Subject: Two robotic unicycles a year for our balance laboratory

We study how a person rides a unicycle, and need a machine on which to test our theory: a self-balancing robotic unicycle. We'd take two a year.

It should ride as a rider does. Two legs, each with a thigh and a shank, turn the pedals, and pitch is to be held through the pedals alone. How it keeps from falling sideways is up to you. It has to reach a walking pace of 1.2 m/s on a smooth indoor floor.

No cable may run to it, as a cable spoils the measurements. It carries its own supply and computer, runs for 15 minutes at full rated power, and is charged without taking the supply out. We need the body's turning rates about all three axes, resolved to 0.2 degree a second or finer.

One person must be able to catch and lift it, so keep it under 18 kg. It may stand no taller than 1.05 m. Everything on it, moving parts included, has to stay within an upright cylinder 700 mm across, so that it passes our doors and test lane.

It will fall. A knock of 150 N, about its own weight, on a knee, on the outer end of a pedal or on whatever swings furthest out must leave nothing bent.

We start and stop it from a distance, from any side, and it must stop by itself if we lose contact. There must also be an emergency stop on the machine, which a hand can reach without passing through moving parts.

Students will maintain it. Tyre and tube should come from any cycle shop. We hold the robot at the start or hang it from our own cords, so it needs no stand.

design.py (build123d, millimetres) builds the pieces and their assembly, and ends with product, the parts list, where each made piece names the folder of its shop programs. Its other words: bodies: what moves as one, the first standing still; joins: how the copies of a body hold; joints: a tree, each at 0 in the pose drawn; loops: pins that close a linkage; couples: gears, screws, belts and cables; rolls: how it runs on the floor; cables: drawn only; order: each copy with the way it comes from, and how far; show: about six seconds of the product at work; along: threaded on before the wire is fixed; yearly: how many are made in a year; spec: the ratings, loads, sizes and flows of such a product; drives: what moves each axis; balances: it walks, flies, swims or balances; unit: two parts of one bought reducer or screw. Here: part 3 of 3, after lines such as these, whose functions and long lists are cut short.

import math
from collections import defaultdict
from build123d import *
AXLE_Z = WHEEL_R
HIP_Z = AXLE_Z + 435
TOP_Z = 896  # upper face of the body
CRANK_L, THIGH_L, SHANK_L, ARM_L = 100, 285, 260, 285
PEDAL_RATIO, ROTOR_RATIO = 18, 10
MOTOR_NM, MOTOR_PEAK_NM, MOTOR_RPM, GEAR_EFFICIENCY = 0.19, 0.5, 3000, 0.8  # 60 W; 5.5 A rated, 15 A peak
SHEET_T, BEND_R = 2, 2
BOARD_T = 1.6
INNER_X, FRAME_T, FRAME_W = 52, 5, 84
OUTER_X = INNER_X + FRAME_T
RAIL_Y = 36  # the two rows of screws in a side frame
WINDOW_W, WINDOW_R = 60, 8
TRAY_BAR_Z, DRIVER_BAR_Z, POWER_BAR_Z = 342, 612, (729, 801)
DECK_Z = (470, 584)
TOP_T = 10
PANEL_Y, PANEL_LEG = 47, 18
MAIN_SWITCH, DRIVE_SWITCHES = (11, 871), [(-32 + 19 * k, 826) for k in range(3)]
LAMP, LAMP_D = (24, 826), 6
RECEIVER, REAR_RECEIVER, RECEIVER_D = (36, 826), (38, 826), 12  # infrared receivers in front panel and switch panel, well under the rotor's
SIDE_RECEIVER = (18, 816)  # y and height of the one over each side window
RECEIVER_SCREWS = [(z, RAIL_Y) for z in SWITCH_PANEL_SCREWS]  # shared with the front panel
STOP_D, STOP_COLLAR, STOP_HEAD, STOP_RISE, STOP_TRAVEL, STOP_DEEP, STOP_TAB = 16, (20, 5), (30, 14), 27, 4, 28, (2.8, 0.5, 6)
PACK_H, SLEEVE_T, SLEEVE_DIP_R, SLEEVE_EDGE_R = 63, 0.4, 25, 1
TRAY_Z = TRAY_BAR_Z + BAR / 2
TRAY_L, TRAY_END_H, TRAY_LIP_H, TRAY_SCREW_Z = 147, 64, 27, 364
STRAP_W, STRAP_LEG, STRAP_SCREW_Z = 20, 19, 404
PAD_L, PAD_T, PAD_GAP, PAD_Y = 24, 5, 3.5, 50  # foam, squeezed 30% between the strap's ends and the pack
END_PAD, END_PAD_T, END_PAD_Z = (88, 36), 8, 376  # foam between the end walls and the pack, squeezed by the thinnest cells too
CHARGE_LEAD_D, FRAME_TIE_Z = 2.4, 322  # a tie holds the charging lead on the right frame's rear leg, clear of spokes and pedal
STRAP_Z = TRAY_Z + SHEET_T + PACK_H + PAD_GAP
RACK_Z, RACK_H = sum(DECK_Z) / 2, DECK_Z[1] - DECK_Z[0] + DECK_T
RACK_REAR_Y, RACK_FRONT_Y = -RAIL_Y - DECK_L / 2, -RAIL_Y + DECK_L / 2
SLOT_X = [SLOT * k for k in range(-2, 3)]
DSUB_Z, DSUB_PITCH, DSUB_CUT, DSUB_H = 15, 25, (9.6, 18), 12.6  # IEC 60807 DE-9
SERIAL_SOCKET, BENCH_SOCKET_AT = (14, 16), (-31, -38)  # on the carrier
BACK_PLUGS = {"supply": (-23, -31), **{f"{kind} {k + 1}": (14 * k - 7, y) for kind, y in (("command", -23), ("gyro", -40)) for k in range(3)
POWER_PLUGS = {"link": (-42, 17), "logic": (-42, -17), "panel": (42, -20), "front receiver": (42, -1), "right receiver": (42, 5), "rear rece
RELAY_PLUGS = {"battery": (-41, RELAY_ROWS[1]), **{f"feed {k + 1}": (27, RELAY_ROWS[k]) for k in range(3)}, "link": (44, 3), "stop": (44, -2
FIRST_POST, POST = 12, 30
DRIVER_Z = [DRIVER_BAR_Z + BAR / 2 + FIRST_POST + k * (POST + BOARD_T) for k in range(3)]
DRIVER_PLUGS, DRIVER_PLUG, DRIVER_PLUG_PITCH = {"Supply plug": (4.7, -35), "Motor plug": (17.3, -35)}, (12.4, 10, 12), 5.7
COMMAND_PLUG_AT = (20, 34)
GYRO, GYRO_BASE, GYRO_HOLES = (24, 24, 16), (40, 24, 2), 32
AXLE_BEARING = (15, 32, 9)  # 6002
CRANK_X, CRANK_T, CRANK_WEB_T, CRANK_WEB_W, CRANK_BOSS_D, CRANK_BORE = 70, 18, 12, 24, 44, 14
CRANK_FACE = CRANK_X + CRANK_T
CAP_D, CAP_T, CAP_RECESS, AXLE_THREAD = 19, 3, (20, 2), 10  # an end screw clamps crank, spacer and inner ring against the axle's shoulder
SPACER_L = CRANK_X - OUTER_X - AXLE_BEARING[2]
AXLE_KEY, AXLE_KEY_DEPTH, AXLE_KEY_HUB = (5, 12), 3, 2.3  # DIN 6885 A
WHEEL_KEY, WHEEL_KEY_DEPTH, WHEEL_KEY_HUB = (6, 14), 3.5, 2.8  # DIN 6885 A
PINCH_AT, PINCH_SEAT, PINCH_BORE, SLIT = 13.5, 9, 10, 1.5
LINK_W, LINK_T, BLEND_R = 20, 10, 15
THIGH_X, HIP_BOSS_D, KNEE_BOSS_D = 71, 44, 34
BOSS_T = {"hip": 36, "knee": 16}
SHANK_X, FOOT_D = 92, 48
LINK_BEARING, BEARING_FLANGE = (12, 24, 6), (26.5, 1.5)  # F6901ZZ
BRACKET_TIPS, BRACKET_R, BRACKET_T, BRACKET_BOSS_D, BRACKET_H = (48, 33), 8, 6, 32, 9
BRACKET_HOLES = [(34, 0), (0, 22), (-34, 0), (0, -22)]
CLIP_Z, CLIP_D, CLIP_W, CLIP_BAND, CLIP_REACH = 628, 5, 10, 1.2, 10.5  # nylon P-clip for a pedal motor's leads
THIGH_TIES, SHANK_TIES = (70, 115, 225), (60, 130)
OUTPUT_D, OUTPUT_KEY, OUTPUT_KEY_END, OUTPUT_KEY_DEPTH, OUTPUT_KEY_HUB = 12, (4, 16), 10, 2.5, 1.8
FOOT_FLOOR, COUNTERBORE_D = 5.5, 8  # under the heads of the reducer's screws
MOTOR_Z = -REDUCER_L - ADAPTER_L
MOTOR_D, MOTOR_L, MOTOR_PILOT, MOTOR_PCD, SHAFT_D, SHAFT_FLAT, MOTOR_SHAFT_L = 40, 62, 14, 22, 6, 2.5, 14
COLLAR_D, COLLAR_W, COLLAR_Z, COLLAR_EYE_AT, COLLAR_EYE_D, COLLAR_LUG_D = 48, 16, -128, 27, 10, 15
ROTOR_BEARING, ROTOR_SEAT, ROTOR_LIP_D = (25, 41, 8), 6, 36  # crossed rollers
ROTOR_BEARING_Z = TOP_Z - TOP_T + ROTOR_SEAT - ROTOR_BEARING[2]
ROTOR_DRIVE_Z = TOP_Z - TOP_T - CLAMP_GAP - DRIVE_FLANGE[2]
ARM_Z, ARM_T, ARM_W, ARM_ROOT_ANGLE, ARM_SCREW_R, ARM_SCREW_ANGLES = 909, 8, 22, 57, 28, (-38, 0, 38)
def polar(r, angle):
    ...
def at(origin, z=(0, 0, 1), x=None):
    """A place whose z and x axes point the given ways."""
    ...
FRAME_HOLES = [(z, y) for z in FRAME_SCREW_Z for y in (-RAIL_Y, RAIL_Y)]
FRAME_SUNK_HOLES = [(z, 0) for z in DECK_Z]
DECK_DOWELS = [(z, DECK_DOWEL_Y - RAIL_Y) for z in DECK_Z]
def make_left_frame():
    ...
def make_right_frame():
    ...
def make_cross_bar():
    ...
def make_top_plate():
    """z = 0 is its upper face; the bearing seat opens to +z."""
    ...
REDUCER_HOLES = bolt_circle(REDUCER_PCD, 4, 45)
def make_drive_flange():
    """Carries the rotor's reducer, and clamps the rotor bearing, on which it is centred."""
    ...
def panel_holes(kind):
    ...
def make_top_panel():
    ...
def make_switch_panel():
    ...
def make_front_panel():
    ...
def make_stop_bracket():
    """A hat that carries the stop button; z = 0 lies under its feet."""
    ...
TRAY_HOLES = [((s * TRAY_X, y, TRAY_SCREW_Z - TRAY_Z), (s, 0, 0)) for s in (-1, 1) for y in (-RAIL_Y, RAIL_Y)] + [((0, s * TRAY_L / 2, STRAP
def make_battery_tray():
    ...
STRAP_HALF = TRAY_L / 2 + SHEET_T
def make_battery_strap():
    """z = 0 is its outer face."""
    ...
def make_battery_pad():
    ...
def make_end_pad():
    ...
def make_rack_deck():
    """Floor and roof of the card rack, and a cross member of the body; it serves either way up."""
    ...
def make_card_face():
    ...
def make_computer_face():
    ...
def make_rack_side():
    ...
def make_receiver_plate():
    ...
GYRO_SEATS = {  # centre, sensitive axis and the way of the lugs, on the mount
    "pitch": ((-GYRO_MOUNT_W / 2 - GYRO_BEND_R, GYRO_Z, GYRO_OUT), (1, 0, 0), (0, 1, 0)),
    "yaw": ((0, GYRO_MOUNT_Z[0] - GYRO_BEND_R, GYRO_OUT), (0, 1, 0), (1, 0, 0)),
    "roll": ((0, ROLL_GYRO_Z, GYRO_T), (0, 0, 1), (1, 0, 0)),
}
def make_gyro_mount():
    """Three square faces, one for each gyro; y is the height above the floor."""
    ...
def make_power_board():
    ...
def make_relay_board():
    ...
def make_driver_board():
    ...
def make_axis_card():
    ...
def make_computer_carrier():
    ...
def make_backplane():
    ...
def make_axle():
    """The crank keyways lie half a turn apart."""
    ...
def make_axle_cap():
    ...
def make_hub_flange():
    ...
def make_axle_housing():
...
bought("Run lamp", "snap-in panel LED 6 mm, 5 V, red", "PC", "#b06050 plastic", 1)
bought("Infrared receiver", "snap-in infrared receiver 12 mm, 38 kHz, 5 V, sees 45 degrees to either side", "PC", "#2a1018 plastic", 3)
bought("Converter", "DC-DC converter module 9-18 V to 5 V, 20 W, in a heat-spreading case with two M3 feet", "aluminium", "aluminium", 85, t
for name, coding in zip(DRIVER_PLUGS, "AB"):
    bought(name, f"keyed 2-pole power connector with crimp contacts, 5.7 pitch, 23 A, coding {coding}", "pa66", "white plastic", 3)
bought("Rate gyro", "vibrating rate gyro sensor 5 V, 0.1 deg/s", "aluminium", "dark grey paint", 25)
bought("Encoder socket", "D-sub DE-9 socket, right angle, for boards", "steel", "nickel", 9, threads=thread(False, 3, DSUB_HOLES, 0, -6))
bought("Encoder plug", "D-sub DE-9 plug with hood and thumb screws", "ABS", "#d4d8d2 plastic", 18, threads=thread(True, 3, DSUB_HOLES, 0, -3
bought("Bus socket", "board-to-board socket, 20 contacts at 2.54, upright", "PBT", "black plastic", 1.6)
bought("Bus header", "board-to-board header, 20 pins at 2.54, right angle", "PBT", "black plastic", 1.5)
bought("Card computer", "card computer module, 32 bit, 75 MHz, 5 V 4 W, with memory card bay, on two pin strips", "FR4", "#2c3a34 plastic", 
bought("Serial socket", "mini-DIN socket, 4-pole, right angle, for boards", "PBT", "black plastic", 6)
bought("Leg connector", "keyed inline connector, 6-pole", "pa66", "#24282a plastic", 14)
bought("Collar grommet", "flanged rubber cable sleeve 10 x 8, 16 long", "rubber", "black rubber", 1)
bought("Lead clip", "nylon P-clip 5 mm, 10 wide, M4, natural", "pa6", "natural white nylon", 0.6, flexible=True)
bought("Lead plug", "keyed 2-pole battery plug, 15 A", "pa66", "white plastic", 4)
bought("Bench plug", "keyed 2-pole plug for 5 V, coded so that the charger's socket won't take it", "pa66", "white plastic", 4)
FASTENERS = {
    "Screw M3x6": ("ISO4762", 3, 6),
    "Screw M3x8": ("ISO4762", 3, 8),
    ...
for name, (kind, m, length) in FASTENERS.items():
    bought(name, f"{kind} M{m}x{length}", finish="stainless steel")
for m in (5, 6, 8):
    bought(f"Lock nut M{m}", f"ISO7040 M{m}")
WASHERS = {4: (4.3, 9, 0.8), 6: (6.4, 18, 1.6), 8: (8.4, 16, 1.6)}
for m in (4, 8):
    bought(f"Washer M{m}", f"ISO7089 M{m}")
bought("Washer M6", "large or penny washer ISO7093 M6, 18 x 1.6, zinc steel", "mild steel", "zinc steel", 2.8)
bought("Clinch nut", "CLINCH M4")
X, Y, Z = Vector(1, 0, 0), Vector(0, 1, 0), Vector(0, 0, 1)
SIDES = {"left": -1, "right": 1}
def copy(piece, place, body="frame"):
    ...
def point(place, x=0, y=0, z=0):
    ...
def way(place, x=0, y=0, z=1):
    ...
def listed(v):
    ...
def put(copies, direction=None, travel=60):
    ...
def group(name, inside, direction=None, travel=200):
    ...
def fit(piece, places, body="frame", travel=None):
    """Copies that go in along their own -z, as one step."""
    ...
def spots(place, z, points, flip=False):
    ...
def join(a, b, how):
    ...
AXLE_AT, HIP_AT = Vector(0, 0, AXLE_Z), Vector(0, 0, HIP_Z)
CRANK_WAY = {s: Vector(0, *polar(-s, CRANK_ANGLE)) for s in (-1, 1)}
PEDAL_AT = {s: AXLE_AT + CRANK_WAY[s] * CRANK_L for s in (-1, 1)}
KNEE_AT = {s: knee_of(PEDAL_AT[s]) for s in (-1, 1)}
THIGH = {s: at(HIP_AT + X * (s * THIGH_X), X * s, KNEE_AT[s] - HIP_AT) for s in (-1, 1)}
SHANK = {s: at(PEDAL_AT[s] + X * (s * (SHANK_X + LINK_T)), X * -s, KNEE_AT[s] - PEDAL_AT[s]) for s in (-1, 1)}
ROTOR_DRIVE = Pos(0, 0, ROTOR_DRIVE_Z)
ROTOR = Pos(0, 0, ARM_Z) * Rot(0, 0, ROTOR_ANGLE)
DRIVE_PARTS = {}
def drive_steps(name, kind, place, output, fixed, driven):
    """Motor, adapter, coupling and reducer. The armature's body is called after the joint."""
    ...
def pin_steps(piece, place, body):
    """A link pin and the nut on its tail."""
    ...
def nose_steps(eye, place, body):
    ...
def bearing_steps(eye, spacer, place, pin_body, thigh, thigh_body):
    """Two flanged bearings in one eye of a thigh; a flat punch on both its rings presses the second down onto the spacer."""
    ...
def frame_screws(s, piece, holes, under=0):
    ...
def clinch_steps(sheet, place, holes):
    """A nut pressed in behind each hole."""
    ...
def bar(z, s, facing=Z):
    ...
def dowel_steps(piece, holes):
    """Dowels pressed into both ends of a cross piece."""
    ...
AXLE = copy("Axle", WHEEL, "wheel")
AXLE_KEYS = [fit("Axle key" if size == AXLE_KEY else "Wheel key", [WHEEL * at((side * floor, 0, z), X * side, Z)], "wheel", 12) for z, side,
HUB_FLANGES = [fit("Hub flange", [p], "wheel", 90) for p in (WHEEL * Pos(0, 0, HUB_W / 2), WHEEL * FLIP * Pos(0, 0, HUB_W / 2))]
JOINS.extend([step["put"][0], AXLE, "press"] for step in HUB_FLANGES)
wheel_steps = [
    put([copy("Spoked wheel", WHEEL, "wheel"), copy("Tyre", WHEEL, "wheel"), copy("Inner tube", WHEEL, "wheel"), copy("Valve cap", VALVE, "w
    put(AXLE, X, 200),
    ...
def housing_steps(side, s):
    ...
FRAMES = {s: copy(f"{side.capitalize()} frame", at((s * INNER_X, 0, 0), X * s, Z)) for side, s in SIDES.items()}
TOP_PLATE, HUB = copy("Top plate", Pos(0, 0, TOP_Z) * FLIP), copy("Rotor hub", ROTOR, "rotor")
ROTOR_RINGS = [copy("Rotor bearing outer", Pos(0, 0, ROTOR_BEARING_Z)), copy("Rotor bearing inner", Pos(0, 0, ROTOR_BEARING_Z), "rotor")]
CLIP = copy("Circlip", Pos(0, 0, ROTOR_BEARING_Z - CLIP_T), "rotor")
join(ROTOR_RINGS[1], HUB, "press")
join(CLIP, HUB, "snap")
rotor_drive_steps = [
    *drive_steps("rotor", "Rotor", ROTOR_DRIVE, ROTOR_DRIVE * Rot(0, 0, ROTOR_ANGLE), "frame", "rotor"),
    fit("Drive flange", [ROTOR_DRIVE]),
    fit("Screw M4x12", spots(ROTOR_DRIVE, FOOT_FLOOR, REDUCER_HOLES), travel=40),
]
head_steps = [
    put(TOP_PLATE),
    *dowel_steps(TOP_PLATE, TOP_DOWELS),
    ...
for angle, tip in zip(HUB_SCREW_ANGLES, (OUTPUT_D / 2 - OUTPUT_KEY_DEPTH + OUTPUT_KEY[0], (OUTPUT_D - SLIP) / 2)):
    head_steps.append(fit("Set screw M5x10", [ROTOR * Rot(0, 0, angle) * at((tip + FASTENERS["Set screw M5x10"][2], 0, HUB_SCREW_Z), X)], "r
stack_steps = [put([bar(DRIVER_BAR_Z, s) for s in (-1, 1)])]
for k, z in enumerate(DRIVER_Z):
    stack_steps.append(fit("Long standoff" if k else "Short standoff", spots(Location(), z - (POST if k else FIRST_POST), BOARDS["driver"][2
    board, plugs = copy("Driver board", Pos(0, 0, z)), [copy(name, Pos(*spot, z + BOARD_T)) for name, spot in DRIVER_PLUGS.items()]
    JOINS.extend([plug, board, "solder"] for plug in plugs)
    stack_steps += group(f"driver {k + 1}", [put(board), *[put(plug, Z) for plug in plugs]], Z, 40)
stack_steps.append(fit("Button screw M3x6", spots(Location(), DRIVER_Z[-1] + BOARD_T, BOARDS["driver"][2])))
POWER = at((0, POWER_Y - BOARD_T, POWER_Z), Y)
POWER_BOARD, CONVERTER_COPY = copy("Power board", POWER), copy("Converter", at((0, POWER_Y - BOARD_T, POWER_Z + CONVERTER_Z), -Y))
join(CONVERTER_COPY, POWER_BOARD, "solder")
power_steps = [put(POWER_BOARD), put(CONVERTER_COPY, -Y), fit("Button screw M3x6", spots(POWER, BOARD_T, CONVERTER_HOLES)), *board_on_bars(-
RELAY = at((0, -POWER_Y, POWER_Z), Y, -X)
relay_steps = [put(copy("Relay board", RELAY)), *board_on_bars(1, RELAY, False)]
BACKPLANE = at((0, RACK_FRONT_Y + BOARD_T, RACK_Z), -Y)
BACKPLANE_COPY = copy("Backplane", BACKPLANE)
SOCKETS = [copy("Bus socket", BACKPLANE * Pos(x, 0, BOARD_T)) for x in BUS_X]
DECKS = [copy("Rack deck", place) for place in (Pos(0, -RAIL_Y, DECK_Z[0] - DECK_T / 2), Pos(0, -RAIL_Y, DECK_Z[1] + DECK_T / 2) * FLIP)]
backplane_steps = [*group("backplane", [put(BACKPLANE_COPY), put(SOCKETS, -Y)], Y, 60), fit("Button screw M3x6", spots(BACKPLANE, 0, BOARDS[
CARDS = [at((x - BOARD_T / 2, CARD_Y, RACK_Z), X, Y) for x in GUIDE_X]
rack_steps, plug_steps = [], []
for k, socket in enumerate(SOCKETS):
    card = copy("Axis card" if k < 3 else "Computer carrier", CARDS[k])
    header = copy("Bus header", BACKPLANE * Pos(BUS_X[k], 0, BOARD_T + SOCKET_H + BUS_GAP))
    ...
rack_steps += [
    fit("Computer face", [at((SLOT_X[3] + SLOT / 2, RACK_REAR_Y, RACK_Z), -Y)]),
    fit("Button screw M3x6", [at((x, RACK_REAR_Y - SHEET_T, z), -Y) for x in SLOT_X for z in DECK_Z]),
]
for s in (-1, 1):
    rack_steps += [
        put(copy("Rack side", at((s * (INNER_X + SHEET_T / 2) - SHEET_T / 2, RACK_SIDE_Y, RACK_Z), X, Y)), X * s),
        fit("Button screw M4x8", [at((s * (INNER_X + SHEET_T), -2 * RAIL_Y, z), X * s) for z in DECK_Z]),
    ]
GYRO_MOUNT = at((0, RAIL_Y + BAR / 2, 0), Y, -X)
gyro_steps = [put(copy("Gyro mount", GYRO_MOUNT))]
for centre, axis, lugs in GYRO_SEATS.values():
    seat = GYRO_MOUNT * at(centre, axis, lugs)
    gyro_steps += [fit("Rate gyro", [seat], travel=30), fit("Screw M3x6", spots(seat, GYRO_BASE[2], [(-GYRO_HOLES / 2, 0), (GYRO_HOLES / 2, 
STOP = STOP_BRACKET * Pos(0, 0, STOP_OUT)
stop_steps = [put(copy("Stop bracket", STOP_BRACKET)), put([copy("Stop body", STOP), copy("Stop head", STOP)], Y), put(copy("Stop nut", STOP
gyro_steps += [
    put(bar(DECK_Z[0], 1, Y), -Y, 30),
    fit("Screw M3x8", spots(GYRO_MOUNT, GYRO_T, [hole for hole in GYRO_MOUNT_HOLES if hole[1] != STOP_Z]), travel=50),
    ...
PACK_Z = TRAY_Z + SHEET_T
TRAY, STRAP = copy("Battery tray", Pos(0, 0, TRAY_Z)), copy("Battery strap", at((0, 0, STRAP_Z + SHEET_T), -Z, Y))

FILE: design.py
PADS = [copy("Battery pad", Pos(0, s * PAD_Y, STRAP_Z - PAD_T)) for s in (-1, 1)]
JOINS.extend([pad, STRAP, "glue"] for pad in PADS)
END_PADS = [fit("End pad", [at((0, s * (TRAY_L / 2 - SHEET_T), END_PAD_Z), Y * -s)], travel=20) for s in (-1, 1)]
JOINS.extend([step["put"][0], TRAY, "glue"] for step in END_PADS)
battery_steps = [
    put(TRAY),
    *clinch_steps(TRAY, Pos(0, 0, TRAY_Z), TRAY_HOLES),
    *END_PADS,
    put([copy("Battery sleeve", Pos(0, 0, PACK_Z)), copy("Battery cells", Pos(0, 0, PACK_Z + PACK_FLOOR))], Z, 80),
    *group("strap", [put(STRAP), put(PADS, -Z)], Z, 40),
    *[fit("Button screw M4x6", [at((0, s * STRAP_HALF, STRAP_SCREW_Z), Y * s)]) for s in (-1, 1)],
]


# ---- panels
def panel_steps(piece, s, switches=(), rocker=None, fittings=()):
    place = at((0, s * PANEL_Y, 0), Y * -s, X * s)
    sheet = copy(piece, place)
    found = [put(sheet), *clinch_steps(sheet, place, panel_holes(piece.split()[0].lower()))]
    for x, z in switches:
        seat = at((x, s * PANEL_Y, z), Y * s, -Z)
        parts = [copy("Switch housing", seat), copy(rocker, seat)]
        join(parts[0], sheet, "snap")
        found.append(put(parts, Y * s, 40))
    for snapped, (x, z) in fittings:
        found.append(fit(snapped, [at((x, s * PANEL_Y, z), Y * s)]))
        join(found[-1]["put"][0], sheet, "snap")
    return group(piece.lower(), found, Y * s, 60)


# ---- legs
def leg_steps(side, s):
    thigh_body, shank_body, out = f"{side} thigh", f"{side} shank", X * s
    bracket = at(HIP_AT + out * OUTER_X, out, Z)
    hip, knee = bracket * Pos(0, 0, BRACKET_H), at(KNEE_AT[s] + out * SHANK_X, -out)
    crank = at(AXLE_AT + out * CRANK_FACE, -out, CRANK_WAY[s])
    found = group(f"{side} hip", [put(copy("Hip bracket", bracket)), *pin_steps("Hip pin", hip, "frame")], out, 60)
    found.append(fit("Screw M4x12", spots(bracket, BRACKET_T, BRACKET_HOLES)))
    found.append(fit("Axle spacer", [at(AXLE_AT + out * (CRANK_X - SPACER_L), out)], "wheel"))
    arm = copy("Crank", crank, "wheel")
    pinch = [fit("Screw M5x25", [crank * at((x + slit * PINCH_AT, PINCH_SEAT, CRANK_T / 2), Y)], "wheel", 45) for x, slit, *_ in CRANK_EYES]
    cap = at(AXLE_AT + out * (CRANK_FACE - CAP_RECESS[1]), out)
    found += [AXLE_KEYS[0 if s < 0 else 3], put(arm, out), fit("Axle cap", [cap], "wheel"), fit("Countersunk screw M4x12", [cap * Pos(0, 0, CAP_T)], "wheel"), pinch[0]]
    collar = copy("Lead collar", SHANK[s] * Pos(0, 0, COLLAR_Z), shank_body)
    bush = copy("Collar grommet", SHANK[s] * Pos(COLLAR_EYE_AT, 0, COLLAR_Z), shank_body)
    join(bush, collar, "snap")
    leg = [
        *drive_steps(f"{side} pedal", "Pedal", SHANK[s], at(SHANK[s].position, -out, -CRANK_WAY[s]), shank_body, "wheel"),
        *group(f"{side} collar", [put(collar), put(bush, out, 30)], out, 60),
        fit("Set screw M4x4", [SHANK[s] * at((0, -MOTOR_D / 2 - 4, COLLAR_Z + COLLAR_W / 2), -Y)], shank_body),
        fit("Shank", [SHANK[s]], shank_body, 60),
        fit("Screw M4x12", spots(SHANK[s], FOOT_FLOOR, REDUCER_HOLES), shank_body, 40),
        *pin_steps("Link pin", knee, shank_body),
    ]
    shank, thigh = f"Shank-{len(PLACES['Shank'])}", copy("Thigh", THIGH[s], thigh_body)
    eyes = [put(thigh), *bearing_steps("hip", "Hip spacer", hip, "frame", thigh, thigh_body), *bearing_steps("knee", "Bearing spacer", knee, shank_body, thigh, thigh_body)]
    leg += [*group(thigh_body, eyes, -out, 60), *nose_steps("knee", knee, shank_body)]
    found += [*group(f"{side} leg", leg, out, 80), *nose_steps("hip", hip, "frame"), pinch[1]]
    join(arm, AXLE, "clamp")
    join(arm, DRIVE_PARTS[f"{side} pedal"]["output"], "clamp")
    for link, body, seats in (
        (thigh, thigh_body, [THIGH[s] * at((x, 0, 0), X, Y) for x in THIGH_TIES]),
        (shank, shank_body, [SHANK[s] * at((x, 0, LINK_T), X, -Y) for x in SHANK_TIES]),
    ):
        ties = [copy("Cable tie", seat, body) for seat in seats]
        JOINS.extend([tie, link, "tie"] for tie in ties)
        found.append({"put": ties, "in_place": "tied"})
    return found


def receiver_steps(side, s):
    """A receiver in its plate, over a side window and under two of the front panel's screws."""
    y, z = SIDE_RECEIVER
    plate = copy("Receiver plate", at((s * (OUTER_X + SHEET_T / 2) + SHEET_T / 2, y, z), -X, Z))
    receiver = fit("Infrared receiver", [at((s * (OUTER_X + SHEET_T), y, z), X * s)])
    join(receiver["put"][0], plate, "snap")
    return [*group(f"{side} receiver", [put(plate), receiver], X * s, 60), frame_screws(s, "Button screw M4x12", RECEIVER_SCREWS, SHEET_T)]


def clip_steps(s):
    screw_at = [(CLIP_Z, -RAIL_Y)]
    clip = fit("Lead clip", [at((s * OUTER_X, -RAIL_Y - CLIP_REACH, CLIP_Z), X * s, Y)])
    return [clip, frame_screws(s, "Washer M4", screw_at, 2 * CLIP_BAND), frame_screws(s, "Button screw M4x8", screw_at, 2 * CLIP_BAND + WASHERS[4][2])]


def rotor_steps(k):
    arm = ROTOR * Rot(0, 0, 120 * k)
    return [
        fit("Rotor arm", [arm], "rotor"),
        fit("Screw M5x16", spots(arm, ARM_T, ARM_HOLES), "rotor"),
        put(copy("Weight", arm * Pos(ARM_L, 0), "rotor"), -Z),
        fit("Button screw M8x25", spots(arm, ARM_T, [(ARM_L, 0)]), "rotor"),
    ]


def on_left_frame(steps, heights, rails=(-1, 1)):
    """A cross piece is screwed to the left frame before the next is taken."""
    return [*steps, frame_screws(-1, "Button screw M4x12", [(z, s * RAIL_Y) for z in heights for s in rails])]


def deck_steps(deck, dowel, sunk):
    return [*on_left_frame(group(deck.lower(), [put(deck), *dowel_steps(deck, [dowel])], X, 40), [dowel[0]], [-1]), frame_screws(-1, "Countersunk screw M4x12", [sunk])]


CROSS_SCREWS = [(z, y) for z in (TRAY_BAR_Z, *DECK_Z, DRIVER_BAR_Z, *POWER_BAR_Z, TOP_Z - TOP_T / 2) for y in (-RAIL_Y, RAIL_Y)]
TRAY_SCREWS = [(TRAY_SCREW_Z, y) for y in (-RAIL_Y, RAIL_Y)]
PANEL_SCREWS = [hole for hole in FRAME_HOLES if hole not in CROSS_SCREWS + TRAY_SCREWS + RECEIVER_SCREWS]

# Panels, side receivers, stop button and pedal drives are wired on the bench, each to its own keyed plugs; a drive's leads pass the collar before their contacts click into the plugs.
# The harness is plugged in last, and tied; its leads are drawn to the boards, without the small plugs on their ends
ORDER = [
    put(FRAMES[-1]),
    *[step for deck in zip(DECKS, DECK_DOWELS, FRAME_SUNK_HOLES) for step in deck_steps(*deck)],
    *backplane_steps,
    *on_left_frame(group("driver stack", stack_steps, X, 120), [DRIVER_BAR_Z]),
    *on_left_frame(group("head", head_steps, X, 120), [TOP_Z - TOP_T / 2]),
    *on_left_frame(group("power board", power_steps, -Y, 60), POWER_BAR_Z, [-1]),
    *on_left_frame(group("relay board", relay_steps, Y, 60), POWER_BAR_Z, [1]),
    *on_left_frame(group("gyros", gyro_steps, Y, 60), DECK_Z, [1]),
    *[step for s in (-1, 1) for step in on_left_frame([put(bar(TRAY_BAR_Z, s), X, 40)], [TRAY_BAR_Z], [s])],
    put(FRAMES[1], X, 40),
    frame_screws(1, "Button screw M4x12", CROSS_SCREWS),
    frame_screws(1, "Countersunk screw M4x12", FRAME_SUNK_HOLES),
    *group("wheel", wheel_steps, Y, 220),
    *[step for side, s in SIDES.items() for step in housing_steps(side, s)],
    *rack_steps,
    *group("battery", battery_steps, -Y, 180),
    *[step for s in (-1, 1) for step in (frame_screws(s, "Washer M4", TRAY_SCREWS), frame_screws(s, "Button screw M4x10", TRAY_SCREWS, WASHERS[4][2]))],
    *panel_steps("Top panel", -1, [MAIN_SWITCH], "Main rocker"),
    *panel_steps("Switch panel", -1, DRIVE_SWITCHES, "Drive rocker", [("Run lamp", LAMP), ("Infrared receiver", REAR_RECEIVER)]),
    *panel_steps("Front panel", 1, fittings=[("Infrared receiver", RECEIVER)]),
    *[frame_screws(s, "Button screw M4x10", PANEL_SCREWS) for s in (-1, 1)],
    *[step for side, s in SIDES.items() for step in receiver_steps(side, s)],
    *[step for s in (-1, 1) for step in clip_steps(s)],
    *[step for side, s in SIDES.items() for step in leg_steps(side, s)],
    *plug_steps,
    *[step for k in range(3) for step in rotor_steps(k)],
]

# ================================================================ harness
CABLES = []
RED, WHITE, BLACK, GREY, PINK = "#c8202c plastic", "white plastic", "black plastic", "#cfd4cf plastic", "#e0609a plastic"


def lead(d, finish, *route):
    """A cable through points of the body, or through (body, point) pairs."""
    route = [stop if isinstance(stop, tuple) and len(stop) == 2 else ("frame", stop) for stop in route]
    stops = [Vector(p) for _, p in route]
    legs = [(b - a).normalized() for a, b in zip(stops, stops[1:])]
    ways = [(a + b).normalized() for a, b in zip([legs[0], *legs], [*legs, legs[-1]])]
    CABLES.append({"d": d, "finish": finish, "through": [[body, listed(p), listed(w)] for (body, _), p, w in zip(route, stops, ways)]})


def power_plug(name, dy=0, rise=10):
    x, y = POWER_PLUGS[name]
    return [point(POWER, x, y + dy, BOARD_T + h) for h in (0.1, rise)]


def relay_plug(name, dx=0, rise=10):
    x, y = RELAY_PLUGS[name]
    return [point(RELAY, x + dx, y, BOARD_T + h) for h in (0.1, rise)]


def back_plug(name):
    return [point(BACKPLANE, *BACK_PLUGS[name], -h) for h in (0.1, 9)]


def driver_pole(k, plug, pole):
    (x, y), top = DRIVER_PLUGS[plug], DRIVER_Z[k] + BOARD_T + DRIVER_PLUG[2]
    return [Vector(x + (pole - 0.5) * DRIVER_PLUG_PITCH, y, top + h) for h in (-2, 3)]


def switch_tab(spot, k, d):
    return Vector(spot[0], SWITCH_REACH - PANEL_Y - 3, spot[1] - SWITCH_TABS[k] - 0.4 - d / 2)


def down_the_leg(side, s, strand):
    """Along thigh and shank to the pedal motor. Strands 0 and 1 are the twisted motor leads, 2 is the encoder's."""
    thigh, shank = f"{side} thigh", f"{side} shank"
    lie = (-3.6, -1.2, 2.6)[strand]

    def twist(k):
        return (lie, 0) if strand == 2 else (-2.4 + 1.2 * (-1) ** (k + strand), 0.9 * (-1) ** (k // 2 + strand))

    route = [(thigh, point(THIGH[s], x, twist(k)[0], LINK_T + 3 + twist(k)[1])) for k, x in enumerate(range(THIGH_TIES[0], THIGH_TIES[-1] + 1, 31))]
    route += [(thigh, point(THIGH[s], THIGH_L - 30, s * 12 + lie, 25)), (shank, point(SHANK[s], SHANK_L + 14, s * 16 + lie, -17))]
    route += [(shank, point(SHANK[s], x, lie, -h)) for x, h in ((SHANK_L - 2, 28), (SHANK_L - 45, 24), (SHANK_L - 90, 12))]
    route += [(shank, point(SHANK[s], x, twist(k)[0], -3 - twist(k)[1])) for k, x in enumerate(range(SHANK_TIES[1], SHANK_TIES[0] - 1, -35))]
    route += [(shank, point(SHANK[s], x, lie, z)) for x, z in ((37, -9), (29.5, -30), (29, -76))]
    route += [(shank, point(SHANK[s], COLLAR_EYE_AT, 0.75 * lie, z)) for z in (COLLAR_Z + COLLAR_W + 4, COLLAR_Z - 2.5)]
    end = [(29, 0, -139), (25, 0, MOTOR_Z - MOTOR_L - 11), (19, 0, MOTOR_Z - MOTOR_L - 12)] if strand == 2 else [(24.5, lie, -135), (19.4, lie, -136)]
    return route + [(shank, point(SHANK[s], *p)) for p in end]


# battery to relay board, up the inside of the left frame and across the front; and the charging lead
PACK_TOP = PACK_Z + PACK_H
for k, finish in enumerate((RED, BLACK)):
    y, drop, end = 19 + 5 * k, 5 * k, relay_plug("battery", 3.6 - 7.2 * k, 24)
    across = [(-47, y + 5, 680 - drop), (-44, 46, 702 - drop), (-20, 56, 708 - drop), (14 + drop, 66, 716 - drop), (end[1].X - 3, 80, 738 - drop)]
    lead(3.5, finish, (-32, y, PACK_TOP), (-36, y, PACK_TOP + 22), (-47, y, 460), (-47, y, 590), (-47, y, 650), *across, *end[::-1])
CHARGE_PLUG, TRAY_REAR = Vector(126, -50, 306), -TRAY_L / 2
for dz in (-1.3, 1.3):
    x, y, r = INNER_X + FRAME_T / 2 + dz, -(FRAME_W + CHARGE_LEAD_D) / 2, 10 - dz
    tied = [(x - 2, y - 4, FRAME_TIE_Z + 14), (x, y, FRAME_TIE_Z + 6), *[Vector(x + r, y, FRAME_TIE_Z) - Vector(u, 0, v) for u, v in (polar(r, a) for a in (0, 30, 60, 90))]]
    lead(CHARGE_LEAD_D, RED, (22 + dz, -56, PACK_TOP), (24 + dz, TRAY_REAR + 7, PACK_TOP + 9), (28 + dz, TRAY_REAR - 4, PACK_TOP - 4), (31 + dz, TRAY_REAR - 3, 372), (42 + dz, TRAY_REAR + 1, 343), *tied, (90, -49, 311 + dz), CHARGE_PLUG + Vector(-13, 0, 3.2 + dz))
SERVICE_PLUG = Vector(73, -78, 428)  # the computer's supply on the bench
lead(3, WHITE, *[point(CARDS[3], *BENCH_SOCKET_AT, BOARD_T + h) for h in (0.1, 9)], (30, -64, 487), (28, -55, 476), (29, -53, 463), (37, -53, 452), (49, -59, 452), (59, -70, 464), (67, -78, 460), SERVICE_PLUG + Vector(-2, 0, 13))

# main switch: out of the right window and back in to the power board
for k in (0, 1):
    y = -24 + 3 * k
    lead(2.2, (WHITE, RED)[k], switch_tab(MAIN_SWITCH, k, 2.2), (28, -28, 860 - 6 * k), (44, y, 836), (54, y + 2, 820), (64 + 5 * k, y - 8, 790), (66 + 6 * k, y - 12, 740), (60, y + 8, 716), (48, y + 6, 728 + 4 * k), *power_plug("switch", 2 - 4 * k, 14)[::-1])

# each driver's feed runs from the relay board round the outside of the left frame
for k in range(3):
    high = DRIVER_Z[k] + BOARD_T + DRIVER_PLUG[2]
    for pole, finish in enumerate(((RED, PINK, RED)[k], (WHITE, BLACK, PINK)[k])):
        start = relay_plug(f"feed {k + 1}", 5 * pole - 2.5, 18)
        y, z = -8 + 9 * k + 4 * pole, start[1].Z + 3 - 4 * pole
        outside = [(-42, 69 - 3 * pole, z + 3), (-58 + pole, 56, z + 6), (-65 - k, 34, z + 2), (-65 - 2 * k, y + 6, z - 16), (-66 - pole * 3, y - 20, 712 - 4 * k), (-58, -47 - 2 * pole, 700 - 7 * k + 5 * pole)]
        lead(2.2, finish, *start, *outside, (-26, -51 - 2 * pole, (700 + high) / 2 + 4), (-6 + 4 * pole, -45, high + 9), *driver_pole(k, "Supply plug", pole)[::-1])

# switch panel's loom: ENABLE to each drive rocker and back, and the lamp
for k, spot in enumerate(DRIVE_SWITCHES):
    for tab, finish in enumerate((RED, WHITE)):
        start, z = switch_tab(spot, tab, 1.4), 809 + 1.5 * k + 5 * (1 - tab)
        lead(1.4, finish, start, (spot[0] + 5, -28, start.Z - 3), (spot[0] + 12, -29, z), (30, -26, z - 2), (39, -23, 800), *power_plug("panel", 2.5 * tab * (k + 1) - 6.25, 11)[::-1])
lead(2, RED, (LAMP[0], 12 - PANEL_Y, LAMP[1]), (LAMP[0] + 3, -26, 821), (36, -19, 800), *power_plug("panel", 5, 12)[::-1])

# link from the relay board to the power board, in at the left window; and the stop button's two cores
lead(4.5, GREY, *relay_plug("link"), (-54, 62, 770), (-69, 48, 774), (-72, 24, 772), (-60, 2, 762), (-46, -14, 752), *power_plug("link")[::-1])
for k, tab in enumerate(STOP_TABS):
    x, end = 2.5 * k - 1.25, relay_plug("stop", rise=11)
    start = point(STOP, tab[0], tab[1], 3 - STOP_DEEP - STOP_TAB[2]) + Z * 1.05
    lead(1.6, RED, start, (x, 51 + 2 * k, start.Z + 7), (x - 4, 49, 616), (x - 22, 48, 660), (x - 36, 60, 704), (-44, 62, 732 + x), *[p + Z * x for p in end[::-1]])

# motor leads: through a clip on the frame, in a loop under the hip and down each leg; the rotor's go straight up
for k, (side, s) in enumerate(SIDES.items()):
    for strand, finish in enumerate((RED, WHITE)):
        start = driver_pole(k, "Motor plug", strand)
        x, y, z = s * (OUTER_X + CLIP_BAND + CLIP_D / 2), -RAIL_Y - CLIP_REACH + 1.1 - 2.2 * strand, start[1].Z
        clipped = [(x - s * 3, y, CLIP_Z + 20), (x, y, CLIP_Z + 8), (x, y, CLIP_Z - 8)]
        loop = [(s * 70, y, 596), (s * 82, y + 10, 566), (s * 88, y + 36, 544)]
        lead(2.2, finish, *start, (start[1].X + s * 6, y + 2, z + 8), (s * 44, y - 2, 646 + z / 60), *clipped, *loop, *down_the_leg(side, s, strand))
for strand, finish in enumerate((RED, WHITE)):
    start = driver_pole(2, "Motor plug", strand)
    lead(2.2, finish, *start, (26 + 2 * strand, -20, 718), (27, -5 + 4 * strand, 734), (19.4, -2 + 4 * strand, ROTOR_DRIVE_Z - 135))

# encoder cables: grey loops from the three cards, 3.5 across, in a 6 mm sheath as far as the hips
HOOD_Y, HOOD_Z = RACK_REAR_Y - SHEET_T - JACK_L - HOOD_L, RACK_Z + DSUB_Z
HOODS = [[(x, HOOD_Y, HOOD_Z), (x + 2, HOOD_Y - 12, HOOD_Z - 8)] for x in SLOT_X[:3]]
LEFT_CONNECTOR = THIGH[-1] * at((CONNECTOR_AT, -(LINK_W + CONNECTOR[0]) / 2, CONNECTOR[1] / 2), X, -Y)
RIGHT_CONNECTOR = at((90, -78, 496), (-0.3, 0, 1), (1, 0, 0.3))
lead(6, GREY, *HOODS[0], (-16, -128, 490), (-18, -112, 448), (-42, -96, 432), (-70, -88, 456), (-84, -82, 510), (-80, -70, 562), (-72, -48, 584), (-84, -26, 570))
left_leg = down_the_leg("left", -1, 2)
lead(3.5, GREY, (-84, -26, 570), (-90, -8, 552), *left_leg[:2], ("left thigh", point(LEFT_CONNECTOR, -10, -4, -40)), ("left thigh", point(LEFT_CONNECTOR, z=-22)))
lead(3.5, GREY, ("left thigh", point(LEFT_CONNECTOR, z=22)), ("left thigh", point(LEFT_CONNECTOR, -4, -4, 36)), *left_leg[5:])
lead(6, GREY, *HOODS[1], (6, -126, 490), (32, -104, 432), (62, -84, 390), (92, -78, 380), (108, -78, 424), (101, -78, 460), point(RIGHT_CONNECTOR, z=-23))
lead(3.5, GREY, point(RIGHT_CONNECTOR, z=23), (80, -70, 545), (84, -44, 566), (90, -8, 552), *down_the_leg("right", 1, 2))
lead(6, GREY, *HOODS[2], (20, -124, 488), (40, -108, 428), (64, -90, 383), (97, -84, 374), (115, -84, 424), (110, -88, 474), (102, -92, 510), (90, -84, 545))
lead(3.5, GREY, (90, -84, 545), (72, -70, 582), (68, -55, 625), (65, -36, 672), (58, -12, 706), (36, 0, 721), (19, 0, ROTOR_DRIVE_Z + MOTOR_Z - MOTOR_L - 12))

# logic supply, commands, gyros and receivers
lead(4.5, GREY, *power_plug("logic"), (-46, -14, 779), (-47, 2, 766), (-47, 11, 742), (-47, 12, 700), (-46, 12, 668), (-45, 13, 622), (-38, 23, 594), (-31, 28, 550), (-26, 32, 514), *back_plug("supply")[::-1])
for k in range(3):
    start, end = back_plug(f"command {k + 1}"), Vector(*COMMAND_PLUG_AT, DRIVER_Z[k] + BOARD_T)
    x = start[0].X
    lead(3, GREY, *start, (x, 29, 518), (x + 3, 25, 560), (x + 8, 22, 592 + 3 * k), (45, 14 + 5 * k, 616), (46, 14 + 5 * k, end.Z - 5), (45, 14 + 5 * k, end.Z + 8), (39, 17 + 3 * k, end.Z + 18), (28, 28, end.Z + 21), end + Z * 14, end + Z * 0.1)
for k, (centre, axis, _) in enumerate(GYRO_SEATS.values()):
    top, end = point(GYRO_MOUNT, *(Vector(centre) + Vector(axis) * GYRO[2])), back_plug(f"gyro {k + 1}")
    lead(3, BLACK, top, top + way(GYRO_MOUNT, *axis) * 8, end[0] + Vector(0, 48, (16, 4, 20)[k]), end[0] + Vector(0, 31, 2), *end[::-1])
lead(2.5, BLACK, (RECEIVER[0], PANEL_Y - 16, RECEIVER[1]), (RECEIVER[0] + 1, 20, 834), (41, 2, 812), (42, -10, 780), *power_plug("front receiver", rise=12)[::-1])
lead(2.5, BLACK, (REAR_RECEIVER[0], 16 - PANEL_Y, REAR_RECEIVER[1]), (41, -20, 822), (47, -10, 800), (47, -14, 770), *power_plug("rear receiver", rise=12)[::-1])
for side, s in SIDES.items():
    lead(2.5, BLACK, (s * (OUTER_X + SHEET_T - 16), *SIDE_RECEIVER), (s * 34, 14, 808), (s * 35.5, 0, 787), (s * 39.5, -14, 769), *power_plug(f"{side} receiver", rise=12)[::-1])

LEG_CONNECTORS = [copy("Leg connector", LEFT_CONNECTOR, "left thigh"), copy("Leg connector", RIGHT_CONNECTOR)]
LEAD_PLUGS = [copy("Lead plug", at(CHARGE_PLUG, (1, 0, -0.25), (0.25, 0, 1))), copy("Bench plug", at(SERVICE_PLUG, (-0.15, 0, 1), (1, 0, 0.15)))]
LASHINGS = [copy("Connector tie", THIGH[-1] * at((CONNECTOR_AT + dx, 0, 0), X, Y), "left thigh") for dx in (-12, 12)]
JOINS.extend([tie, held, "tie"] for tie in LASHINGS for held in ("Thigh-1", LEG_CONNECTORS[0]))
FRAME_TIE = copy("Frame tie", at((OUTER_X, -(FRAME_W + WINDOW_W) / 4, FRAME_TIE_Z), Z, Y))
join(FRAME_TIE, FRAMES[1], "tie")
ORDER += [put(LEG_CONNECTORS[0], -X), {"put": LASHINGS, "in_place": "tied"}, put(LEG_CONNECTORS[1], X), put(LEAD_PLUGS, X), {"put": [FRAME_TIE], "in_place": "tied"}]


def copies(name, piece):
    return [place * piece for place in PLACES[name]]


if __name__ == "__main__":
    assembly = Compound(
        children=[
            *copies("Left frame", make_left_frame()),  # Left frame
            *copies("Right frame", make_right_frame()),  # Right frame
            *copies("Cross bar", make_cross_bar()),  # Cross bar
            *copies("Top plate", make_top_plate()),  # Top plate
            *copies("Drive flange", make_drive_flange()),  # Drive flange
            *copies("Rack deck", make_rack_deck()),  # Rack deck
            *copies("Hub flange", make_hub_flange()),  # Hub flange
            *copies("Axle housing", make_axle_housing()),  # Axle housing
            *copies("Axle spacer", make_axle_spacer()),  # Axle spacer
            *copies("Crank", make_crank()),  # Crank
            *copies("Thigh", make_thigh()),  # Thigh
            *copies("Shank", make_shank()),  # Shank
            *copies("Hip bracket", make_hip_bracket()),  # Hip bracket
            *copies("Motor adapter", make_motor_adapter()),  # Motor adapter
            *copies("Lead collar", make_lead_collar()),  # Lead collar
            *copies("Rotor hub", make_rotor_hub()),  # Rotor hub
            *copies("Rotor arm", make_rotor_arm()),  # Rotor arm
            *copies("Top panel", make_top_panel()),  # Top panel
            *copies("Switch panel", make_switch_panel()),  # Switch panel
            *copies("Front panel", make_front_panel()),  # Front panel
            *copies("Battery tray", make_battery_tray()),  # Battery tray
            *copies("Battery strap", make_battery_strap()),  # Battery strap
            *copies("Gyro mount", make_gyro_mount()),  # Gyro mount
            *copies("Card face", make_card_face()),  # Card face
            *copies("Computer face", make_computer_face()),  # Computer face
            *copies("Rack side", make_rack_side()),  # Rack side
            *copies("Receiver plate", make_receiver_plate()),  # Receiver plate
            *copies("Stop bracket", make_stop_bracket()),  # Stop bracket
            *copies("Axle", make_axle()),  # Axle
            *copies("Link pin", make_link_pin()),  # Link pin
            *copies("Hip pin", make_hip_pin()),  # Hip pin
            *copies("Bearing spacer", make_bearing_spacer()),  # Bearing spacer
            *copies("Hip spacer", make_hip_spacer()),  # Hip spacer
            *copies("Axle cap", make_axle_cap()),  # Axle cap
            *copies("Coupling", make_coupling()),  # Coupling
            *copies("Weight", make_weight()),  # Weight
            *copies("Battery pad", make_battery_pad()),  # Battery pad
            *copies("End pad", make_end_pad()),  # End pad
            *copies("Power board", make_power_board()),  # Power board
            *copies("Relay board", make_relay_board()),  # Relay board
            *copies("Driver board", make_driver_board()),  # Driver board
            *copies("Axis card", make_axis_card()),  # Axis card
            *copies("Computer carrier", make_computer_carrier()),  # Computer carrier
            *copies("Backplane", make_backplane()),  # Backplane
            *copies("Spoked wheel", make_spoked_wheel()),  # Spoked wheel
            *copies("Tyre", make_tyre()),  # Tyre
            *copies("Inner tube", make_inner_tube()),  # Inner tube
            *copies("Valve cap", make_valve_cap()),  # Valve cap
            *copies("Pedal reducer case", make_reducer_case()),  # Pedal reducer case
            *copies("Pedal reducer output", make_reducer_output("Pedal")),  # Pedal reducer output
            *copies("Pedal reducer input", make_reducer_input()),  # Pedal reducer input
            *copies("Rotor reducer case", make_reducer_case()),  # Rotor reducer case
            *copies("Rotor reducer output", make_reducer_output("Rotor")),  # Rotor reducer output
            *copies("Rotor reducer input", make_reducer_input()),  # Rotor reducer input
            *copies("Motor case", make_motor_case()),  # Motor case
            *copies("Motor armature", make_motor_armature()),  # Motor armature
            *copies("Encoder case", make_encoder_case()),  # Encoder case
            *copies("Encoder disc", make_encoder_disc()),  # Encoder disc
            *copies("Axle bearing inner", inner_ring(AXLE_BEARING[0], 20.4, AXLE_BEARING[2])),  # Axle bearing inner
            *copies("Axle bearing outer", outer_ring(20.5, *AXLE_BEARING[1:])),  # Axle bearing outer
            *copies("Link bearing inner", inner_ring(LINK_BEARING[0], 15.8, LINK_BEARING[2])),  # Link bearing inner
            *copies("Link bearing outer", outer_ring(15.9, *LINK_BEARING[1:], BEARING_FLANGE)),  # Link bearing outer
            *copies("Rotor bearing inner", make_rotor_bearing_inner()),  # Rotor bearing inner
            *copies("Rotor bearing outer", make_rotor_bearing_outer()),  # Rotor bearing outer
            *copies("Circlip", make_circlip()),  # Circlip
            *copies("Axle key", key(*AXLE_KEY)),  # Axle key
            *copies("Wheel key", key(*WHEEL_KEY)),  # Wheel key
            *copies("Dowel", make_dowel()),  # Dowel
            *copies("Output key", key(*OUTPUT_KEY)),  # Output key
            *copies("Short standoff", standoff(FIRST_POST)),  # Short standoff
            *copies("Long standoff", standoff(POST)),  # Long standoff
            *copies("Jack post", standoff(JACK_L)),  # Jack post
            *copies("Cable tie", make_cable_tie()),  # Cable tie
            *copies("Connector tie", make_cable_tie(CONNECTOR[0])),  # Connector tie
            *copies("Frame tie", make_frame_tie()),  # Frame tie
            *copies("Battery sleeve", make_pack_sleeve()),  # Battery sleeve
            *copies("Battery cells", make_cells()),  # Battery cells
            *copies("Switch housing", make_switch_housing()),  # Switch housing
            *copies("Main rocker", make_switch_rocker()),  # Main rocker
            *copies("Drive rocker", make_switch_rocker()),  # Drive rocker
            *copies("Stop body", make_stop_body()),  # Stop body
            *copies("Stop head", make_stop_head()),  # Stop head
            *copies("Stop nut", make_stop_nut()),  # Stop nut
            *copies("Stop contacts", make_stop_contacts()),  # Stop contacts
            *copies("Run lamp", snap_in(LAMP_D, 12)),  # Run lamp
            *copies("Infrared receiver", snap_in(RECEIVER_D, 16)),  # Infrared receiver
            *copies("Converter", make_converter()),  # Converter
            *copies("Supply plug", make_driver_plug()),  # Supply plug
            *copies("Motor plug", make_driver_plug()),  # Motor plug
            *copies("Rate gyro", make_gyro()),  # Rate gyro
            *copies("Encoder socket", make_dsub_socket()),  # Encoder socket
            *copies("Encoder plug", make_dsub_plug()),  # Encoder plug
            *copies("Bus socket", make_bus_socket()),  # Bus socket
            *copies("Bus header", make_bus_header()),  # Bus header
            *copies("Card computer", make_computer()),  # Card computer
            *copies("Serial socket", make_serial_socket()),  # Serial socket
            *copies("Leg connector", pod(*CONNECTOR, 5.2)),  # Leg connector
            *copies("Lead plug", pod(14, 9, 28, 1.5)),  # Lead plug
            *copies("Bench plug", pod(14, 9, 28, 1.5)),  # Bench plug
            *copies("Collar grommet", make_collar_grommet()),  # Collar grommet
            *copies("Lead clip", make_lead_clip()),  # Lead clip
            *copies("Screw M3x6", screw(*FASTENERS["Screw M3x6"])),  # Screw M3x6
            *copies("Screw M3x8", screw(*FASTENERS["Screw M3x8"])),  # Screw M3x8
            *copies("Screw M3x12", screw(*FASTENERS["Screw M3x12"])),  # Screw M3x12
            *copies("Screw M3x35", screw(*FASTENERS["Screw M3x35"])),  # Screw M3x35
            *copies("Screw M4x12", screw(*FASTENERS["Screw M4x12"])),  # Screw M4x12
            *copies("Screw M4x20", screw(*FASTENERS["Screw M4x20"])),  # Screw M4x20
            *copies("Screw M5x16", screw(*FASTENERS["Screw M5x16"])),  # Screw M5x16
            *copies("Screw M5x25", screw(*FASTENERS["Screw M5x25"])),  # Screw M5x25
            *copies("Screw M5x65", screw(*FASTENERS["Screw M5x65"])),  # Screw M5x65
            *copies("Button screw M3x6", screw(*FASTENERS["Button screw M3x6"])),  # Button screw M3x6
            *copies("Button screw M4x6", screw(*FASTENERS["Button screw M4x6"])),  # Button screw M4x6
            *copies("Button screw M4x8", screw(*FASTENERS["Button screw M4x8"])),  # Button screw M4x8
            *copies("Button screw M4x10", screw(*FASTENERS["Button screw M4x10"])),  # Button screw M4x10
            *copies("Button screw M4x12", screw(*FASTENERS["Button screw M4x12"])),  # Button screw M4x12
            *copies("Button screw M8x25", screw(*FASTENERS["Button screw M8x25"])),  # Button screw M8x25
            *copies("Countersunk screw M4x12", screw(*FASTENERS["Countersunk screw M4x12"])),  # Countersunk screw M4x12
            *copies("Set screw M3x4", screw(*FASTENERS["Set screw M3x4"])),  # Set screw M3x4
            *copies("Set screw M4x4", screw(*FASTENERS["Set screw M4x4"])),  # Set screw M4x4
            *copies("Set screw M5x10", screw(*FASTENERS["Set screw M5x10"])),  # Set screw M5x10
            *copies("Lock nut M5", lock_nut(5)),  # Lock nut M5
            *copies("Lock nut M6", lock_nut(6)),  # Lock nut M6
            *copies("Lock nut M8", lock_nut(8)),  # Lock nut M8
            *copies("Clinch nut", make_clinch_nut()),  # Clinch nut
            *copies("Washer M4", sleeve(*WASHERS[4])),  # Washer M4
            *copies("Washer M6", sleeve(*WASHERS[6])),  # Washer M6
            *copies("Washer M8", sleeve(*WASHERS[8])),  # Washer M8
        ]
    )

LATERAL = [1, 0, 0]
KNOCK = 150  # N, the robot's own weight, on a knee, a pedal motor or a rotor weight


def hinge(name, fixed, moves, where, axis=LATERAL, **more):
    return {"name": name, "type": "hinge", "on": fixed, "moves": moves, "at": listed(where), "axis": axis, **more}


def knee_angle(reach):
    return math.degrees(math.acos((THIGH_L**2 + SHANK_L**2 - reach**2) / (2 * THIGH_L * SHANK_L)))


def knee_range(s):
    """From the leg stretched to the leg folded, as the crank goes round."""
    stretched, folded = [knee_angle((PEDAL_AT[s] - HIP_AT).length) - knee_angle(HIP_Z - AXLE_Z + end) for end in (CRANK_L, -CRANK_L)]
    return [math.floor(stretched), math.ceil(folded)]


def drive(joint, ratio):
    gain = ratio * GEAR_EFFICIENCY
    return {"joint": joint, "by": DRIVE_PARTS[joint]["motor"], "rated": round(MOTOR_NM * gain, 1), "peak": round(MOTOR_PEAK_NM * gain, 1), "speed": round(MOTOR_RPM * 6 / ratio), "brake": False}


# Rails. Battery: 12 NiCd cells, 14.4 V, 5 Ah, with its own 50 A strap fuse, to the relay board, which is laid out for 3 x 15 A.
#   Motor rails, 14.4 V, 5.5 A rated and 15 A peak each: a 10 A fuse, a 16 A relay and a driver for each motor; a stalled 22 A opens the fuse.
#   Logic rail, 5 V, 4 A: its own 3 A fuse, link cable, main switch and converter; it feeds backplane, computer, axis cards, gyros and encoders.
#   Left pedal motor: driver 1, leads down the left leg. Its encoder: grey cable to card 1, which also reads the pitch gyro.
#   Right pedal motor: driver 2, leads down the right leg. Its encoder: grey cable to card 2, which also reads the yaw gyro.
#   Rotor motor: driver 3. Its encoder: grey cable to card 3, which also reads the roll gyro.
#   Each card commands its driver through the backplane; each drive rocker passes ENABLE to one driver. No joint has a holding brake.
#   At the backplane the command leads end in JST XH plugs and the gyro leads, which carry 5 V, in JST PH plugs, so that they can't be swapped.
#   Stop button: its contact carries the relays' coil current. It, the main switch, the computer's watchdog line, a flat battery, or 0.3 s
#     without the handset's code at any of the four receivers drops the relays and the drivers' ENABLE.
#     The relays' rest contacts then put the drivers on a 1.5 ohm resistor, which brakes the rotor; the same resistor precharges them at the start.
product = {
    "name": "Self-balancing robotic unicycle",
    "yearly": 2,
    "pieces": PIECES,
    "bodies": {"frame": BODIES["frame"], **BODIES},
    "joins": JOINS,
    "joints": [
        hinge("wheel", "frame", "wheel", AXLE_AT),
        *[hinge(f"{side} pedal", "wheel", f"{side} shank", PEDAL_AT[s] + X * (s * SHANK_X)) for side, s in SIDES.items()],
        *[hinge(f"{side} knee", f"{side} shank", f"{side} thigh", KNEE_AT[s] + X * (s * (THIGH_X + BOSS_T["knee"] / 2)), range=knee_range(s)) for side, s in SIDES.items()],
        *[hinge(f"{side} pedal motor", f"{side} shank", f"{side} pedal motor", point(SHANK[s], z=MOTOR_Z)) for side, s in SIDES.items()],
        hinge("rotor", "frame", "rotor", (0, 0, ROTOR_BEARING_Z + ROTOR_BEARING[2] / 2), [0, 0, 1]),
        hinge("rotor motor", "frame", "rotor motor", point(ROTOR_DRIVE, z=MOTOR_Z), [0, 0, 1]),
    ],
    "loops": [{"between": [f"{side} thigh", "frame"], "at": listed(HIP_AT + X * (s * (THIGH_X + BOSS_T["hip"] / 2))), "axis": LATERAL} for side, s in SIDES.items()],
    "couples": [
        {"follows": f"{joint} motor", "drive": joint, "ratio": ratio, "between": DRIVE_PARTS[joint]["gear"], "unit": True}
        for joint, ratio in (("left pedal", -PEDAL_RATIO), ("right pedal", -PEDAL_RATIO), ("rotor", ROTOR_RATIO))
    ],
    "drives": [drive("left pedal", PEDAL_RATIO), drive("right pedal", PEDAL_RATIO), drive("rotor", ROTOR_RATIO)],
    "balances": True,
    "rolls": {"along": [0, 1, 0], "wheels": [["wheel", "Tyre-1"]], "driven_by": "wheel"},
    "cables": CABLES,
    "order": ORDER,
    "show": [
        {"move": {"wheel": -360, "rotor": 120}, "seconds": 2},
        {"move": {"wheel": -540, "rotor": -150}, "seconds": 1.5},
        {"move": {"wheel": 0, "rotor": 360}, "seconds": 3},
    ],
    "spec": {
        "grams": 14900,
        "volts": 14.4,
        "watts": 250,  # three motors at rated current, and the logic
        "run_hours": 0.25,
        "loads": [
            {"on": "Thigh-1", "newtons": KNOCK, "way": [1, 0, 0], "at": listed(KNEE_AT[-1] - X * (THIGH_X + BOSS_T["knee"]))},
            {"on": DRIVE_PARTS["left pedal"]["motor"][0], "newtons": KNOCK, "way": [0, 0, -1], "at": listed(point(SHANK[-1], z=MOTOR_Z - MOTOR_L))},
            {"on": "Weight-1", "newtons": KNOCK, "way": [0, 0, -1]},
        ],
    },
}
